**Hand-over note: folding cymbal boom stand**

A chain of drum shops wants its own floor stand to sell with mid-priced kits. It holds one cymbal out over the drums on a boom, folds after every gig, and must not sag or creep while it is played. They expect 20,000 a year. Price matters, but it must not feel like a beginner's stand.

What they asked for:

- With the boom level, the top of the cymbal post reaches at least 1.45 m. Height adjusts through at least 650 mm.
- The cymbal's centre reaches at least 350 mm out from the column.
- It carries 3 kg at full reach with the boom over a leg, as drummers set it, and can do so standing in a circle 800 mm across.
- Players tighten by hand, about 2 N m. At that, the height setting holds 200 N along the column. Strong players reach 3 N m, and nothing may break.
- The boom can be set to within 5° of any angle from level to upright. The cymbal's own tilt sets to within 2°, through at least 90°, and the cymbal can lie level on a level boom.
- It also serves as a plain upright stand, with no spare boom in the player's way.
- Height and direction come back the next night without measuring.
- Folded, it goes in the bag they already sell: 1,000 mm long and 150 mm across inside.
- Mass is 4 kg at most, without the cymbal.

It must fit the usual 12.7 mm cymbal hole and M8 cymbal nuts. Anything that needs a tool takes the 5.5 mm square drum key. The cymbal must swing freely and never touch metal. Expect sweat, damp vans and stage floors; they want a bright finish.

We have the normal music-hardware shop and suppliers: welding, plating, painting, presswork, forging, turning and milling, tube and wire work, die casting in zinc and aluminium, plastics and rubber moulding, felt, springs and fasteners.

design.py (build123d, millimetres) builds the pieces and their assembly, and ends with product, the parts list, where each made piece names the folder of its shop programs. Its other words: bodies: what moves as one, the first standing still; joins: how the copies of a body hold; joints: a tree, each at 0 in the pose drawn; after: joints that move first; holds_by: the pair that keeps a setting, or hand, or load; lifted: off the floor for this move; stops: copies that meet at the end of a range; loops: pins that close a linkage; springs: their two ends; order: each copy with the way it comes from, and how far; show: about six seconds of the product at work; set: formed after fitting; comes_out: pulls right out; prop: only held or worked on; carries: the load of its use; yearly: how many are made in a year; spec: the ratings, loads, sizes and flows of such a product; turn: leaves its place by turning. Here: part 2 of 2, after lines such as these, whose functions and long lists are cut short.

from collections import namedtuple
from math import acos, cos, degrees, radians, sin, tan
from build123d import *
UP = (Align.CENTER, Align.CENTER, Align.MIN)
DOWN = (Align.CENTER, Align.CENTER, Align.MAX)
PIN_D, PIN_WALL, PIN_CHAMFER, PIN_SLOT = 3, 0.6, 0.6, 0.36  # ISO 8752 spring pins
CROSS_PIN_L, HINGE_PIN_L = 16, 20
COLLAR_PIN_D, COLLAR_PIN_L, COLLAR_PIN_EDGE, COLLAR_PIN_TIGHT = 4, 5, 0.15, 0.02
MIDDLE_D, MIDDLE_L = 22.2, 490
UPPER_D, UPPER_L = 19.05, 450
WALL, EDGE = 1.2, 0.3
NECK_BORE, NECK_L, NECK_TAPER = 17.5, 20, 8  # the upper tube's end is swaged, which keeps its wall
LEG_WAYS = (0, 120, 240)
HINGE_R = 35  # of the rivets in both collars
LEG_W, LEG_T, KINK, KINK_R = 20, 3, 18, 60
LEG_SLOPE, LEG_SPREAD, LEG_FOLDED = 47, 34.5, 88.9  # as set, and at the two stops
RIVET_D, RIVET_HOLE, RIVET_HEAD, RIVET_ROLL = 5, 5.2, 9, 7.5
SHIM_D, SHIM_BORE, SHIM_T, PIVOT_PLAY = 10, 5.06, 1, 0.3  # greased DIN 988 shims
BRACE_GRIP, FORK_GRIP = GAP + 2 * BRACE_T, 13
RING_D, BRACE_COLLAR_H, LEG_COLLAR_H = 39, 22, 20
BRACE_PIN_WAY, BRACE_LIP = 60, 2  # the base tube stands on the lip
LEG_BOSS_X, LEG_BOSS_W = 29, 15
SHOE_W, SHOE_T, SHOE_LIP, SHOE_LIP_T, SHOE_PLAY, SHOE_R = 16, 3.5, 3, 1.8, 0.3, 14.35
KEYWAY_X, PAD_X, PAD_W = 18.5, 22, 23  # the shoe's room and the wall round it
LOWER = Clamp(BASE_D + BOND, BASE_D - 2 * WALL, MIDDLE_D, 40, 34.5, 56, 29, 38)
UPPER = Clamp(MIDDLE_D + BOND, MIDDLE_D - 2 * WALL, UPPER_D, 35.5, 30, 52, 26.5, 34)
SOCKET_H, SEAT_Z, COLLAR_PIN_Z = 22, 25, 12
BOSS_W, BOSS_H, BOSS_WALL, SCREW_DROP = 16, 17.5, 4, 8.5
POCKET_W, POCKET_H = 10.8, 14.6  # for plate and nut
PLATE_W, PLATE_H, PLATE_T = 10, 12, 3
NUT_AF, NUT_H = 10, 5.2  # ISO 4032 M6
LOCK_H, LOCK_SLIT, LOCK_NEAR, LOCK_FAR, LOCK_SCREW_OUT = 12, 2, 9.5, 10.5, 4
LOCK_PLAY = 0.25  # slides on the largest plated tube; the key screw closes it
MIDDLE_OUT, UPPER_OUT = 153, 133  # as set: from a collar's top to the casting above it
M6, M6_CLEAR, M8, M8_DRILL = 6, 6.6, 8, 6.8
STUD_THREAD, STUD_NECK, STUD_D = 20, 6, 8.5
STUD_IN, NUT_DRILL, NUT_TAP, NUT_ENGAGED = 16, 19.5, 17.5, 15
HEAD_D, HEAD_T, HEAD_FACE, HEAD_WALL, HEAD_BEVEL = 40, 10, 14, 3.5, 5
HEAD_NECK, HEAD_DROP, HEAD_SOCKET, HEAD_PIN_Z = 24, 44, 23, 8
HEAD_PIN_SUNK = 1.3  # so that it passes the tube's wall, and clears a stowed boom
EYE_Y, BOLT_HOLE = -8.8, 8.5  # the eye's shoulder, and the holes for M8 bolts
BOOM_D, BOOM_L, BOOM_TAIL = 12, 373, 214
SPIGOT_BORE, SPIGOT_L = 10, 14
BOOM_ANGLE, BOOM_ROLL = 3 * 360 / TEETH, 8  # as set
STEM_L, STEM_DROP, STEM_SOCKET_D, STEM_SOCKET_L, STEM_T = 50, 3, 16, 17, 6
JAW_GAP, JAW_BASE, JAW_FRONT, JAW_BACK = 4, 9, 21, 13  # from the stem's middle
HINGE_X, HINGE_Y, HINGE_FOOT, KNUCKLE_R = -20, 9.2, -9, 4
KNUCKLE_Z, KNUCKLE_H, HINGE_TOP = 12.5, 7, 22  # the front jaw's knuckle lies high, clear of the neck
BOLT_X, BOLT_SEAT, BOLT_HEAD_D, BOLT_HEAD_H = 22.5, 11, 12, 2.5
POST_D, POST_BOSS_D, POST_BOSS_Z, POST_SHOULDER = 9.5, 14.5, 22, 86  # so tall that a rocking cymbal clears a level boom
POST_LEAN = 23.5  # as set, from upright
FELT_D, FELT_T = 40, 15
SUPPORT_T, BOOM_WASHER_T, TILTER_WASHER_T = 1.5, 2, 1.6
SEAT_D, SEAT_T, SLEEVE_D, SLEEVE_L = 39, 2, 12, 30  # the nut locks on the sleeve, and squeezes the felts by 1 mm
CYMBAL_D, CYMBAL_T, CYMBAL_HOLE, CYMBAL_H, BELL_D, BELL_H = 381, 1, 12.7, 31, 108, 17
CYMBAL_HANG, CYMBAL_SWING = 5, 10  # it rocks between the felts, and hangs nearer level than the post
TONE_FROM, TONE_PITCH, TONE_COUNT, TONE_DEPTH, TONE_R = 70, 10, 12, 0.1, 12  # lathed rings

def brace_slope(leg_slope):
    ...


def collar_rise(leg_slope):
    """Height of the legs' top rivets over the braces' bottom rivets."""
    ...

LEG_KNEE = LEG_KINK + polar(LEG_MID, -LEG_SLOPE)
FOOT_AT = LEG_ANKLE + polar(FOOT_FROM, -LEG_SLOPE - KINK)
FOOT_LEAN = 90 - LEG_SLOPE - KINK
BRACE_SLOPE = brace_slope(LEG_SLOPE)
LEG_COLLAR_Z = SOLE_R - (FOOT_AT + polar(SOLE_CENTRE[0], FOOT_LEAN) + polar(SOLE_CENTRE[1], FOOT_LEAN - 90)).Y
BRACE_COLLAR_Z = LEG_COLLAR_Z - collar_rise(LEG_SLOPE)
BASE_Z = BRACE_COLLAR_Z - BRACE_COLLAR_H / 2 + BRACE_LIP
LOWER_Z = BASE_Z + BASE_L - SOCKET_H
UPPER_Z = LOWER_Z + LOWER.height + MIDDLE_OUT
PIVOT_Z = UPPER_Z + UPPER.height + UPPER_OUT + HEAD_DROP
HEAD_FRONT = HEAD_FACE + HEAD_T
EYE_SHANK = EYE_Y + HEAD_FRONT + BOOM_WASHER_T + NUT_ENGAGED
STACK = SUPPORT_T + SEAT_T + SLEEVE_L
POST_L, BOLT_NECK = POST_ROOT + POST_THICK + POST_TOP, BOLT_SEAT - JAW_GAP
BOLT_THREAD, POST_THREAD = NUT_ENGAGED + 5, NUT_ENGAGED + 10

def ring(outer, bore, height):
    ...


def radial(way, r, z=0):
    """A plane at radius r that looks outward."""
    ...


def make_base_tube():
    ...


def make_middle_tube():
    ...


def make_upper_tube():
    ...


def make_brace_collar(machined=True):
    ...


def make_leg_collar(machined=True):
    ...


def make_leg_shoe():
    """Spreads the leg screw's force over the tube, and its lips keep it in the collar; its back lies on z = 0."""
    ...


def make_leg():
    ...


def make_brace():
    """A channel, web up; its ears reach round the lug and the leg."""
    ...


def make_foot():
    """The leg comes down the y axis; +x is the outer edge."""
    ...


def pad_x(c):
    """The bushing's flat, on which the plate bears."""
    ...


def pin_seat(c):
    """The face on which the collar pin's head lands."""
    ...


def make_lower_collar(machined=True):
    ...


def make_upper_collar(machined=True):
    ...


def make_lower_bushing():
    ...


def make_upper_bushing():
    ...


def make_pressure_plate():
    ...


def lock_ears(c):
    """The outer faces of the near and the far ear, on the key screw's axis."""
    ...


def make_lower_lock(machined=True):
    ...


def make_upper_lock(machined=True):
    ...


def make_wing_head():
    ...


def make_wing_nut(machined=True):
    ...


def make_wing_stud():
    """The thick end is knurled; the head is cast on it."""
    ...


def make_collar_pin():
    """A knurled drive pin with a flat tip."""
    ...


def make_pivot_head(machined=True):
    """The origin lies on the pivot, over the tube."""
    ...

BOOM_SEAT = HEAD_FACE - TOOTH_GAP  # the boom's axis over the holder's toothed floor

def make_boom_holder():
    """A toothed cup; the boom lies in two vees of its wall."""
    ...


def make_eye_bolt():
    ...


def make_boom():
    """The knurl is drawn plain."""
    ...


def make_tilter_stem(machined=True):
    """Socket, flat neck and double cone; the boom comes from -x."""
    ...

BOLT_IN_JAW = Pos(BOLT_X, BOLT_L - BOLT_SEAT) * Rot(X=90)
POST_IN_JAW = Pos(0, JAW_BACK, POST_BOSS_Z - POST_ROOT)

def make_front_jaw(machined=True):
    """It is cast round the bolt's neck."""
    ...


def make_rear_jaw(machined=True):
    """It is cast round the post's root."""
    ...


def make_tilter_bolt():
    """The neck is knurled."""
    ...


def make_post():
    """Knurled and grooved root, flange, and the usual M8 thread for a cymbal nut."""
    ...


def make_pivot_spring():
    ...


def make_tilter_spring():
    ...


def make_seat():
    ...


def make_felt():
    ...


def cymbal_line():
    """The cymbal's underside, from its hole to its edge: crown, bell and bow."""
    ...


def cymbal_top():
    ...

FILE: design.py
def tone_grooves(line, side):
    """Centres of the shallow rings in the bow: side is 1 above, -1 below."""
    bow = line.edges().sort_by(SortBy.LENGTH)[-1]
    radii = [TONE_FROM + (n + side / 4) * TONE_PITCH for n in range(TONE_COUNT)]
    return [Vector(bow.intersect(Axis((r, 0, 0), (0, 1, 0)))[0]) + Vector(0, side * (TONE_R - TONE_DEPTH)) for r in radii]

def make_cymbal():
    """The player's own; the stand only carries it."""
    with BuildPart() as cymbal:
        with BuildSketch(Plane.XZ) as wall:
            with BuildLine():
                add(cymbal_line().offset_2d(CYMBAL_T, side=Side.LEFT))
            make_face()
            fillet(wall.vertices().sort_by(Axis.X)[-2:], EDGE)
            with Locations(*tone_grooves(cymbal_line(), -1), *tone_grooves(cymbal_top(), 1)):
                Circle(TONE_R, mode=Mode.SUBTRACT)
        revolve(axis=Axis.Z)
    return cymbal.part


# Bought parts


def make_rivet(grip):
    """Semi-tubular, oval head, as set: the tip is rolled over."""
    r = RIVET_D / 2
    with BuildPart() as rivet:
        with BuildSketch(Plane.XZ):
            with BuildLine():
                TangentArc((0, 1.5), (RIVET_HEAD / 2, 0.4), tangent=(1, 0))
                Polyline((RIVET_HEAD / 2, 0.4), (RIVET_HEAD / 2, 0), (r, 0), (r, -grip), (RIVET_ROLL / 2, -grip))
                SagittaArc((RIVET_ROLL / 2, -grip), (0.7 * r, -grip), 0.9)
                Polyline((0.7 * r, -grip), (0, 1 - grip), (0, 1.5))
            make_face()
        revolve(axis=Axis.Z)
    return rivet.part


def make_spring_pin(length):
    with BuildPart() as pin:
        Cylinder(PIN_D / 2, length, align=DOWN)
        chamfer(pin.edges().filter_by(GeomType.CIRCLE), PIN_CHAMFER, PIN_WALL / 2)
        Hole(PIN_D / 2 - PIN_WALL)
        Box(PIN_SLOT, PIN_D, length, align=(Align.CENTER, Align.MAX, Align.MAX), mode=Mode.SUBTRACT)
    return pin.part


def make_nut():
    with BuildPart() as nut:
        with BuildSketch():
            RegularPolygon(NUT_AF / 2, 6, major_radius=False)
            Circle(M6 / 2, mode=Mode.SUBTRACT)
        extrude(amount=NUT_H)
        with BuildSketch(Plane.XZ):
            Polygon((0, 0), (NUT_AF / 2, 0), (NUT_AF / 2 + 1, 0.8), (NUT_AF / 2 + 1, NUT_H - 0.8), (NUT_AF / 2, NUT_H), (0, NUT_H), align=None)
        revolve(axis=Axis.Z, mode=Mode.INTERSECT)
    return nut.part


def make_key_screw():
    """M6 x 20, with the 5.5 mm square of a drum key."""
    with BuildPart() as screw:
        Cylinder(5, 1.8, align=UP)
        fillet(screw.edges().group_by(Axis.Z)[-1], 0.7)
        with BuildSketch(Plane.XY.offset(1.8)):
            RectangleRounded(5.5, 5.5, 0.5)
        extrude(amount=6.5)
        Cylinder(M6 / 2, LOCK_NEAR + LOCK_FAR, align=DOWN)
    return screw.part


# Places
FLAT = Rot(X=90)  # stands a piece that is drawn in XY upright, with its z toward -y
LEGS = [Rot(Z=way) * Pos(HINGE_R, 0, LEG_COLLAR_Z) * FLAT for way in LEG_WAYS]
KNEES = [leg * Pos(LEG_KNEE) for leg in LEGS]
BRACES = [Rot(Z=way) * Pos(HINGE_R, 0, BRACE_COLLAR_Z) * FLAT * Rot(Z=BRACE_SLOPE) for way in LEG_WAYS]
CLAMPS = ((LOWER, Pos(Z=LOWER_Z)), (UPPER, Pos(Z=UPPER_Z)))
SHOE = Pos(-SHOE_R - SHOE_T, 0, LEG_COLLAR_Z)
SCREW_TIPS = [SHOE * Rot(Y=-90) * Rot(Z=106)]
SCREW_TIPS += [at * Pos(pad_x(c) - PLATE_T, 0, c.height - SCREW_DROP) * Rot(Y=-90) * Rot(Z=54) for c, at in CLAMPS]
LOCKS = [at * Pos(-LOCK_PLAY / 2, 0, c.height + LOCK_H / 2) for c, at in CLAMPS]  # each lies with its back on the tube
KEYS = [at * Pos(lock_ears(c)[0].origin) * FLAT for c, at in zip((LOWER, UPPER), LOCKS)]
PIVOT = Pos(Z=PIVOT_Z)
BOOM = PIVOT * Rot(Y=-BOOM_ANGLE)
STEM = BOOM * Rot(X=BOOM_ROLL) * Pos(X=BOOM_L - BOOM_TAIL + STEM_L)
TILTER = STEM * Pos(Z=-STEM_DROP) * Rot(Y=BOOM_ANGLE + POST_LEAN)
POST = TILTER * Pos(0, JAW_BACK, POST_SHOULDER)
CYMBAL = POST * Pos(Z=STACK - (SLEEVE_L + CYMBAL_T) / 2) * Rot(Y=-CYMBAL_HANG)
BACKWARD = Rot(X=-90)  # z toward +y
WING_NUTS = [PIVOT * Pos(Y=-HEAD_FRONT - BOOM_WASHER_T) * FLAT * Rot(Z=-28),
             TILTER * Pos(BOLT_X, JAW_BACK + TILTER_WASHER_T) * BACKWARD * Rot(Z=75),
             POST * Pos(Z=STACK)]

if __name__ == "__main__":
    leg, brace, foot, shim = make_leg(), make_brace(), make_foot(), ring(SHIM_D, SHIM_BORE, SHIM_T)
    fork_rivet, brace_rivet = make_rivet(FORK_GRIP), make_rivet(BRACE_GRIP)
    collar_pin, cross_pin = make_collar_pin(), make_spring_pin(CROSS_PIN_L)
    stud, wing_head, wing_nut = make_wing_stud(), make_wing_head(), make_wing_nut()
    plate, nut, key_screw, felt = make_pressure_plate(), make_nut(), make_key_screw(), make_felt()
    assembly = Compound(children=[
        Pos(Z=BASE_Z) * make_base_tube(),  # Base tube-1
        Pos(Z=BRACE_COLLAR_Z) * make_brace_collar(),  # Brace collar-1
        Pos(Z=LEG_COLLAR_Z) * make_leg_collar(),  # Leg collar-1
        SHOE * Rot(Y=90) * make_leg_shoe(),  # Leg shoe-1
        *[at * leg for at in LEGS],  # Leg
        *[at * brace for at in BRACES],  # Brace
        *[at * Pos(FOOT_AT) * Rot(Z=FOOT_LEAN) * foot for at in LEGS],  # Foot
        *[at * Pos(Z=z) * shim for at in LEGS + KNEES for z in (LEG_T / 2, -LEG_T / 2 - SHIM_T)],  # Pivot washer
        *[at * Rot(X=180) * Pos(Z=FORK_GRIP / 2) * fork_rivet for at in LEGS],  # Fork rivet
        *[at * Rot(X=180) * Pos(Z=BRACE_GRIP / 2) * brace_rivet for at in BRACES],  # Brace rivet
        *[at * Pos(Z=BRACE_GRIP / 2) * brace_rivet for at in KNEES],  # Brace rivet
        *[at * pin_seat(c).offset(-COLLAR_PIN_L).location * collar_pin for c, at in CLAMPS],  # Collar pin
        Pos(Z=LOWER_Z) * make_lower_collar(),  # Lower collar-1
        Pos(Z=LOWER_Z) * make_lower_bushing(),  # Lower bushing-1
        Pos(Z=UPPER_Z + SOCKET_H - MIDDLE_L) * make_middle_tube(),  # Middle tube-1
        Pos(Z=UPPER_Z) * make_upper_collar(),  # Upper collar-1
        Pos(Z=UPPER_Z) * make_upper_bushing(),  # Upper bushing-1
        *[at * Pos(pad_x(c), 0, c.height - POCKET_H + PLATE_H / 2) * Rot(Y=-90) * plate for c, at in CLAMPS],  # Pressure plate
        *[at * Pos(BOSS_WALL - c.boss_x, 0, c.height - SCREW_DROP) * Rot(Y=90) * nut for c, at in CLAMPS],  # Captive nut
        *[at * stud for at in SCREW_TIPS],  # Wing stud

        *[at * Pos(Z=STUD_THREAD + STUD_NECK) * wing_head for at in SCREW_TIPS],  # Wing head
        LOCKS[0] * make_lower_lock(),  # Lower lock-1
        LOCKS[1] * make_upper_lock(),  # Upper lock-1
        *[at * key_screw for at in KEYS],  # Key screw
        PIVOT * Pos(Z=NECK_L - HEAD_DROP - UPPER_L) * make_upper_tube(),  # Upper tube-1
        PIVOT * make_pivot_head(),  # Pivot head-1
        PIVOT * Pos(0, HEAD_PIN_SUNK - HEAD_FRONT, HEAD_PIN_Z - HEAD_DROP) * FLAT * cross_pin,  # Cross pin-1
        PIVOT * Pos(Y=HEAD_WALL - HEAD_FRONT) * BACKWARD * make_pivot_spring(),  # Pivot spring-1
        PIVOT * Pos(Y=-HEAD_FRONT) * FLAT * ring(24, 8.4, BOOM_WASHER_T),  # Boom washer-1
        BOOM * Pos(Y=-BOOM_SEAT) * BACKWARD * make_boom_holder(),  # Boom holder-1
        BOOM * Pos(Y=EYE_Y - EYE_SHANK) * BACKWARD * make_eye_bolt(),  # Eye bolt-1
        STEM * Pos(X=-STEM_L - BOOM_L) * Rot(Y=90) * make_boom(),  # Boom-1
        STEM * make_tilter_stem(),  # Tilter stem-1
        STEM * Pos(SPIGOT_L / 2 - STEM_L, 0, CROSS_PIN_L / 2) * cross_pin,  # Cross pin-2
        radial(BRACE_PIN_WAY, RING_D / 2, BRACE_COLLAR_Z).location * cross_pin,  # Cross pin-3
        TILTER * make_front_jaw(),  # Front jaw-1
        TILTER * make_rear_jaw(),  # Rear jaw-1

        TILTER * Pos(HINGE_X, HINGE_Y, HINGE_TOP) * make_spring_pin(HINGE_PIN_L),  # Hinge pin-1
        TILTER * BOLT_IN_JAW * make_tilter_bolt(),  # Tilter bolt-1
        TILTER * Pos(BOLT_X, -JAW_GAP) * BACKWARD * make_tilter_spring(),  # Tilter spring-1
        TILTER * Pos(BOLT_X, JAW_BACK) * BACKWARD * ring(16, 8.4, TILTER_WASHER_T),  # Tilter washer-1
        TILTER * POST_IN_JAW * make_post(),  # Post-1
        POST * ring(FELT_D, 8.4, SUPPORT_T),  # Support washer-1
        POST * Pos(Z=SUPPORT_T) * make_seat(),  # Seat-1
        *[POST * Pos(Z=z) * felt for z in (SUPPORT_T + SEAT_T, STACK - FELT_T)],  # Felt
        CYMBAL * make_cymbal(),  # Cymbal-1
        *[at * wing_nut for at in WING_NUTS],  # Wing nut
    ])


def point(at, x=0, y=0, z=0):
    return tuple((at * Pos(x, y, z)).position)


def way(at, x=0, y=0, z=0):
    return tuple(Vector(point(at, x, y, z)) - at.position)


def made(name, material, finish="chrome", **more):
    return {name: {"folder": name.lower().replace(" ", "_"), "material": material, "finish": finish, **more}}


def thread(male, d, start, end):
    return {"male": male, "d": d, "pitch": {M6: 1, M8: 1.25}[d], "from": start, "to": end}


def put(copies, direction, travel):
    return {"put": copies.split(", "), "from": direction, "travel": travel}


def screw_joint(name, on, at, pitch, turns):
    return {"name": name, "type": "screw", "on": on, "moves": name, "at": point(at), "axis": way(at, z=1), "pitch": pitch, "range": [0, 360 * turns], "comes_out": True}


def leg_steps(n):
    brace, leg = BRACES[n - 1], LEGS[n - 1]
    washers = ", ".join(f"Pivot washer-{2 * n + k}" for k in (-1, 0, 5, 6))
    return [put(f"Brace-{n}", way(brace, x=1), 25), put(f"Brace rivet-{n}", way(leg, z=-1), 15),
            put(f"Leg-{n}", way(brace, x=1), 40), put(washers, way(brace, x=1), 25),
            put(f"Fork rivet-{n}", way(leg, z=-1), 18), put(f"Brace rivet-{n + 3}", way(leg, z=1), 15),
            put(f"Foot-{n}", way(leg * Rot(Z=FOOT_LEAN), y=-1), 65)]


def screw_steps(n):
    return [{"group": f"wing screw {n}", "steps": [{"put": [f"Wing stud-{n}"]}, put(f"Wing head-{n}", WEST, 20)]}, put(f"@wing screw {n}", WEST, 25)]


def clamp_steps(name, n):
    return [put(f"{name} collar-1", ABOVE, 30), put(f"Collar pin-{n}", BEHIND, 10), put(f"Captive nut-{n}, Pressure plate-{n}", ABOVE, 20),
            put(f"{name} bushing-1", ABOVE, 35), *screw_steps(n + 1)]


ABOVE, BELOW, FRONT, BEHIND, WEST = (0, 0, 1), (0, 0, -1), (0, -1, 0), (0, 1, 0), (-1, 0, 0)
TUBE, WIRE, SHEET = "mild steel S235", "cold-heading steel C10C", "steel DC01"
LEG_NUMBERS, ALL_ROUND, ROCK = (1, 2, 3), (-180, 180), (-CYMBAL_SWING, CYMBAL_SWING)
SPREAD, FOLD = (collar_rise(a) - collar_rise(LEG_SLOPE) for a in (LEG_SPREAD, LEG_FOLDED))
MIDDLE_DOWN, UPPER_DOWN = MIDDLE_OUT - LOCK_H, UPPER_OUT - LOCK_H
MIDDLE_UP = MIDDLE_L - SOCKET_H - MIDDLE_OUT + 5  # then it is out of its collar
UPPER_UP = UPPER_L - NECK_L - UPPER_OUT + 5
BOOM_BACK, BOOM_OUT = BOOM_L - BOOM_TAIL - HEAD_D / 2, BOOM_TAIL - HEAD_D / 2 + 1
BOOM_DIP, TEETH_PART = 47, 2.5
TILT_RANGE, NUT_TURNS = (-60.1, 77.2), NUT_ENGAGED / 1.25

product = {
    "name": "Cymbal boom stand",
    "yearly": 20000,
    "pieces": {
        **made("Base tube", TUBE), **made("Middle tube", TUBE), **made("Upper tube", TUBE),
        **made("Brace collar", "zinc"),
        **made("Leg collar", "zinc", threads=[thread(False, M6, (-LEG_BOSS_X, 0, 0), (-KEYWAY_X, 0, 0))]),
        **made("Leg shoe", "zinc", "zinc"),
        **made("Leg", TUBE), **made("Brace", SHEET), **made("Foot", "rubber NR", "black rubber"),
        **made("Lower collar", "zinc"), **made("Upper collar", "zinc"),
        **made("Lower bushing", "PA6", "black plastic"), **made("Upper bushing", "PA6", "black plastic"),
        **made("Pressure plate", SHEET, "zinc steel"), **made("Collar pin", WIRE, "zinc steel"),
        **made("Wing stud", "bolt steel 23MnB4", threads=[thread(True, M6, (0, 0, 0), (0, 0, STUD_THREAD - 1.5))]),
        **made("Wing head", "zinc"), **made("Lower lock", "zinc"), **made("Upper lock", "zinc"),
        **made("Pivot head", "zinc"), **made("Boom holder", "zinc"),
        **made("Eye bolt", WIRE, threads=[thread(True, M8, (0, 0, 0), (0, 0, BOLT_THREAD))]),
        **made("Pivot spring", "stainless steel 304", "stainless steel"), **made("Tilter spring", "stainless steel 304", "stainless steel"),
        **made("Wing nut", "zinc", threads=[thread(False, M8, (0, 0, 0), (0, 0, NUT_TAP))]),
        **made("Boom", "free-cutting steel 11SMnPb30"),
        **made("Tilter stem", "zinc"), **made("Front jaw", "zinc"), **made("Rear jaw", "zinc"),
        **made("Tilter bolt", WIRE, threads=[thread(True, M8, (0, 0, 0), (0, 0, BOLT_THREAD))]),
        **made("Post", WIRE, threads=[thread(True, M8, (0, 0, POST_L - POST_THREAD), (0, 0, POST_L))]),
        **made("Seat", "PA6", "black plastic"), **made("Felt", "felt", "#2b2628 felt"),
        "Cymbal": {"bought": "cymbal 15 inch, hammered and lathed, sold apart", "material": "brass", "finish": "brass", "grams": 890, "prop": True},
        "Fork rivet": {"bought": "semi-tubular rivet 5 x 16, oval head, steel, grips 13.0", "material": "zinc steel", "finish": "zinc steel", "grams": 2.6, "set": True},
        "Brace rivet": {"bought": "semi-tubular rivet 5 x 12, oval head, steel, grips 9.0", "material": "zinc steel", "finish": "zinc steel", "grams": 2, "set": True},
        "Pivot washer": {"bought": "shim ring 5 x 10 x 1, steel, DIN 988", "material": "steel strip, cold rolled", "finish": "steel", "grams": 0.46},
        "Captive nut": {"bought": "ISO4032 M6"},
        "Tilter washer": {"bought": "ISO7089 M8"},
        "Boom washer": {"bought": "large or penny washer ISO7093 M8, 24 x 2, zinc steel", "material": "zinc steel", "finish": "zinc steel", "grams": 6.2},
        "Support washer": {"bought": "large or penny washer M8, 40 x 1.5, zinc steel", "material": "zinc steel", "finish": "zinc steel", "grams": 14},
        **{name: {"bought": f"slotted spring pin ISO 8752 3 x {length}, heavy duty, 6.32 kN", "material": "spring steel", "finish": "oiled spring steel", "grams": length / 30}
           for name, length in (("Cross pin", CROSS_PIN_L), ("Hinge pin", HINGE_PIN_L))},
        "Key screw": {"bought": "drum key tension screw M6 x 20, square 5.5, steel, chrome", "material": "mild steel", "finish": "chrome", "grams": 6.2,
                      "threads": [thread(True, M6, (0, 0, 0), (0, 0, -LOCK_NEAR - LOCK_FAR))]},
    },
    "bodies": {
        "base": ["Base tube-1"],
        "slider": ["Leg collar-1", "Leg shoe-1", *[f"Fork rivet-{n}" for n in LEG_NUMBERS], *[f"Pivot washer-{n}" for n in range(1, 7)]],
        **{f"leg {n}": [f"Leg-{n}", f"Foot-{n}"] for n in LEG_NUMBERS},
        **{f"brace {n}": [f"Brace-{n}", f"Brace rivet-{n}", f"Brace rivet-{n + 3}", f"Pivot washer-{2 * n + 5}", f"Pivot washer-{2 * n + 6}"] for n in LEG_NUMBERS},
        **{name: [f"Wing stud-{n}", f"Wing head-{n}"] for n, name in enumerate(("leg screw", "lower screw", "upper screw"), 1)},
        "middle": ["Middle tube-1", "Upper collar-1", "Collar pin-2", "Upper bushing-1", "Pressure plate-2", "Captive nut-2"],
        "lower lock": ["Lower lock-1"], "lower key": ["Key screw-1"],
        "upper": ["Upper tube-1", "Pivot head-1", "Cross pin-1", "Pivot spring-1", "Boom washer-1"],
        "upper lock": ["Upper lock-1"], "upper key": ["Key screw-2"],
        "holder": ["Boom holder-1", "Eye bolt-1"],
        "boom": ["Boom-1", "Tilter stem-1", "Cross pin-2"],
        "tilter": ["Rear jaw-1", "Front jaw-1", "Hinge pin-1", "Tilter bolt-1", "Tilter spring-1", "Tilter washer-1",
                   "Post-1", "Support washer-1", "Seat-1", "Felt-1", "Felt-2"],
        "cymbal": ["Cymbal-1"],
        **{name: [f"Wing nut-{n}"] for n, name in enumerate(("boom nut", "tilter nut", "cymbal nut"), 1)},
    },
    "joins": [
        ["Brace collar-1", "Base tube-1", "glue"], ["Cross pin-3", "Brace collar-1", "press"],
        ["Lower collar-1", "Base tube-1", "glue"], ["Collar pin-1", "Lower collar-1", "press"], ["Lower bushing-1", "Lower collar-1", "snap"],
        ["Upper collar-1", "Middle tube-1", "glue"], ["Collar pin-2", "Upper collar-1", "press"], ["Upper bushing-1", "Upper collar-1", "snap"],
        *[[f"Foot-{n}", f"Leg-{n}", "press"] for n in LEG_NUMBERS],
        *[[f"Fork rivet-{n}", "Leg collar-1", "stake"] for n in LEG_NUMBERS],
        *[[f"Brace rivet-{n + k}", f"Brace-{n}", "stake"] for n in LEG_NUMBERS for k in (0, 3)],
        *[[f"Wing head-{n}", f"Wing stud-{n}", "overmould"] for n in (1, 2, 3)],
        ["Pivot head-1", "Upper tube-1", "glue"], ["Cross pin-1", "Pivot head-1", "press"],
        ["Tilter stem-1", "Boom-1", "glue"], ["Cross pin-2", "Tilter stem-1", "press"],
        ["Hinge pin-1", "Rear jaw-1", "press"], ["Front jaw-1", "Tilter bolt-1", "overmould"], ["Rear jaw-1", "Post-1", "overmould"],
    ],
    "joints": [
        screw_joint("leg screw", "slider", SCREW_TIPS[0], 1, 12),
        {"name": "fold", "type": "slide", "on": "base", "moves": "slider", "at": (0, 0, LEG_COLLAR_Z), "axis": ABOVE, "range": [SPREAD, FOLD],
         "after": {"leg screw": 360}, "holds_by": ["Leg shoe-1", "Base tube-1"], "lifted": True},
        *[{"name": f"leg {n}", "type": "hinge", "on": "slider", "moves": f"leg {n}", "at": point(at), "axis": way(at, z=1),
           "range": [LEG_SLOPE - a for a in (LEG_FOLDED, LEG_SPREAD)]} for n, at in enumerate(LEGS, 1)],
        *[{"name": f"brace {n}", "type": "hinge", "on": "base", "moves": f"brace {n}", "at": point(at), "axis": way(at, z=1),
           "range": [brace_slope(a) - BRACE_SLOPE for a in (LEG_SPREAD, LEG_FOLDED)]} for n, at in enumerate(BRACES, 1)],
        screw_joint("lower screw", "base", SCREW_TIPS[1], 1, 10),
        {"name": "middle", "type": "turn-slide", "on": "base", "moves": "middle", "at": point(LOCKS[0], x=LOCK_PLAY / 2), "axis": ABOVE, "range": {"slide": [-MIDDLE_DOWN, MIDDLE_UP], "turn": ALL_ROUND},
         "after": {"lower screw": 360, "lower key": 180, "lower lock.slide": MIDDLE_DOWN}, "holds_by": ["Lower bushing-1", "Middle tube-1"], "comes_out": True},
        {"name": "lower lock", "type": "turn-slide", "on": "middle", "moves": "lower lock", "at": point(LOCKS[0], x=LOCK_PLAY / 2), "axis": ABOVE, "range": {"slide": [-MIDDLE_UP, MIDDLE_DOWN], "turn": ALL_ROUND},
         "after": {"lower screw": 360, "lower key": 180, "middle.slide": MIDDLE_UP}, "holds_by": ["Lower lock-1", "Middle tube-1"]},
        screw_joint("lower key", "lower lock", KEYS[0], 1, 10),
        screw_joint("upper screw", "middle", SCREW_TIPS[2], 1, 10),
        {"name": "upper", "type": "turn-slide", "on": "middle", "moves": "upper", "at": point(LOCKS[1], x=LOCK_PLAY / 2), "axis": ABOVE, "range": {"slide": [-UPPER_DOWN, UPPER_UP], "turn": ALL_ROUND},
         "after": {"upper screw": 360, "upper key": 180, "upper lock.slide": UPPER_DOWN}, "holds_by": ["Upper bushing-1", "Upper tube-1"], "comes_out": True},
        {"name": "upper lock", "type": "turn-slide", "on": "upper", "moves": "upper lock", "at": point(LOCKS[1], x=LOCK_PLAY / 2), "axis": ABOVE, "range": {"slide": [-UPPER_UP, UPPER_DOWN], "turn": ALL_ROUND},
         "after": {"upper screw": 360, "upper key": 180, "upper.slide": UPPER_UP}, "holds_by": ["Upper lock-1", "Upper tube-1"]},
        screw_joint("upper key", "upper lock", KEYS[1], 1, 10),
        # With its tail drawn into the holder the boom swings over the top, and upright it slides down into the tube
        {"name": "pivot", "type": "turn-slide", "on": "upper", "moves": "holder", "at": point(PIVOT), "axis": BEHIND,
         "range": {"slide": [0, TEETH_PART], "turn": [BOOM_ANGLE - 180 - BOOM_DIP, BOOM_ANGLE + BOOM_DIP]},
         "after": {"boom nut": 720, "reach.slide": BOOM_OUT, "pivot.slide": TEETH_PART}, "holds_by": ["Boom holder-1", "Pivot head-1"]},
        screw_joint("boom nut", "holder", WING_NUTS[0], 1.25, NUT_TURNS),
        {"name": "reach", "type": "turn-slide", "on": "holder", "moves": "boom", "at": point(BOOM), "axis": way(BOOM, x=1), "range": {"slide": [-BOOM_BACK, BOOM_TAIL + HEAD_D / 2], "turn": ALL_ROUND},
         "after": {"boom nut": 180}, "holds_by": ["Boom-1", "Boom holder-1"], "comes_out": True},
        {"name": "tilt", "type": "hinge", "on": "boom", "moves": "tilter", "at": point(TILTER), "axis": way(TILTER, y=1), "range": TILT_RANGE,
         "after": {"tilter nut": 180, "reach.slide": 80, "swing.lean": -CYMBAL_SWING}, "holds_by": ["Front jaw-1", "Tilter stem-1"]},
        screw_joint("tilter nut", "tilter", WING_NUTS[1], 1.25, NUT_TURNS),
        {"name": "swing", "type": "ball", "on": "tilter", "moves": "cymbal", "at": point(CYMBAL), "axis": way(CYMBAL, z=1),
         "range": {"tilt": ROCK, "lean": ROCK, "turn": ALL_ROUND}, "holds_by": ["Felt-1", "Cymbal-1"]},
        screw_joint("cymbal nut", "tilter", WING_NUTS[2], 1.25, NUT_TURNS),
    ],
    "loops": [{"between": [f"brace {n}", f"leg {n}"], "at": point(at), "axis": way(at, z=1)} for n, at in enumerate(KNEES, 1)],
    "stops": [
        {"joint": "fold", "at": SPREAD, "between": ["Brace-1", "Leg-1"]},
        {"joint": "fold", "at": FOLD, "between": ["Leg-1", "Brace collar-1"]},
        {"joint": "tilt", "at": TILT_RANGE[0], "between": ["Front jaw-1", "Tilter stem-1"]},
        {"joint": "tilt", "at": TILT_RANGE[1], "between": ["Rear jaw-1", "Tilter stem-1"]},
    ],
    "springs": [{"copy": "Pivot spring-1", "from": ["upper", point(PIVOT, y=HEAD_WALL - HEAD_FRONT)], "to": ["holder", point(PIVOT, y=-BOOM_SEAT)]}],
    "order": [
        {"put": ["Base tube-1"]}, *clamp_steps("Lower", 1),
        {"group": "slider", "steps": [{"put": ["Leg collar-1"]}, {"put": ["Leg shoe-1"], "path": [(14, 0, 0), (0, 0, 30)]}]},
        put("@slider", BELOW, 290), *screw_steps(1),
        put("Brace collar-1", BELOW, 30), put("Cross pin-3", way(Rot(Z=BRACE_PIN_WAY), x=1), 20),
        *[step for n in LEG_NUMBERS for step in leg_steps(n)],
        {"group": "middle", "steps": [{"put": ["Middle tube-1"]}, *clamp_steps("Upper", 2), put("Lower lock-1", BELOW, MIDDLE_UP + 20), put("Key screw-1", FRONT, 20)]},
        put("@middle", ABOVE, MIDDLE_UP + 10),
        {"group": "upper", "steps": [{"put": ["Upper tube-1"]}, put("Pivot head-1", ABOVE, 30), put("Cross pin-1", FRONT, 20),
                                     put("Upper lock-1", BELOW, UPPER_UP + 20), put("Key screw-2", FRONT, 20)]},
        put("@upper", ABOVE, UPPER_UP + 10),
        put("Pivot spring-1", BEHIND, 15), {"put": ["Boom holder-1"], "path": [(0, 5, 0), (0, 0, 50)]}, put("Eye bolt-1", BEHIND, 60),
        {"group": "rear jaw", "steps": [{"put": ["Post-1"]}, put("Rear jaw-1", way(POST, z=-1), 20), put("Tilter spring-1", way(TILTER, y=-1), 15)]},
        {"group": "front jaw", "steps": [{"put": ["Tilter bolt-1"]}, put("Front jaw-1", way(TILTER, y=1), 45)]},
        {"group": "arm", "steps": [{"put": ["Boom-1"]}, put("Tilter stem-1", way(BOOM, x=1), 20), put("Cross pin-2", way(STEM, z=1), 20),
                                   put("@rear jaw", way(TILTER, y=1), 20), put("@front jaw", way(TILTER, y=-1), 45), put("Hinge pin-1", way(POST, z=1), 30),
                                   put("Tilter washer-1", way(TILTER, y=1), 20), put("Wing nut-2", way(TILTER, y=1), 20)]},
        put("@arm", way(BOOM, x=1), BOOM_TAIL + 30), put("Boom washer-1", FRONT, 20), put("Wing nut-1", FRONT, 20),
        *[put(copy, way(POST, z=1), 90) for copy in ("Support washer-1", "Seat-1", "Felt-1", "Cymbal-1", "Felt-2", "Wing nut-3")],
    ],
    "show": [
        {"move": {"swing.tilt": CYMBAL_SWING}, "seconds": 0.25},
        {"move": {"swing.tilt": 0}, "seconds": 0.35},
        {"move": {"upper screw": 360, "boom nut": 720, "tilter nut": 180}, "seconds": 0.5},
        {"move": {"upper.slide": 160, "pivot.slide": TEETH_PART}, "seconds": 0.8},
        {"move": {"pivot.turn": BOOM_ANGLE, "reach.slide": 80, "tilt": CYMBAL_HANG - BOOM_ANGLE - POST_LEAN}, "seconds": 0.8},
        {"move": {"pivot.turn": 0, "reach.slide": 0, "tilt": 0, "upper.slide": 0}, "seconds": 0.8},
        {"move": {"pivot.slide": 0, "upper screw": 0, "boom nut": 0, "tilter nut": 0, "leg screw": 360}, "seconds": 0.5},
        {"move": {"fold": FOLD}, "seconds": 1},
        {"move": {"fold": 0}, "seconds": 1},
        {"move": {"leg screw": 0}, "seconds": 0.3},
    ],
    "carries": [{"on": ["Support washer-1"], "newtons": 30}],
    "spec": {"loads": [{"on": "Upper tube-1", "newtons": 200, "way": BELOW}], "mates": [["Post-1", "M8"]]},
}
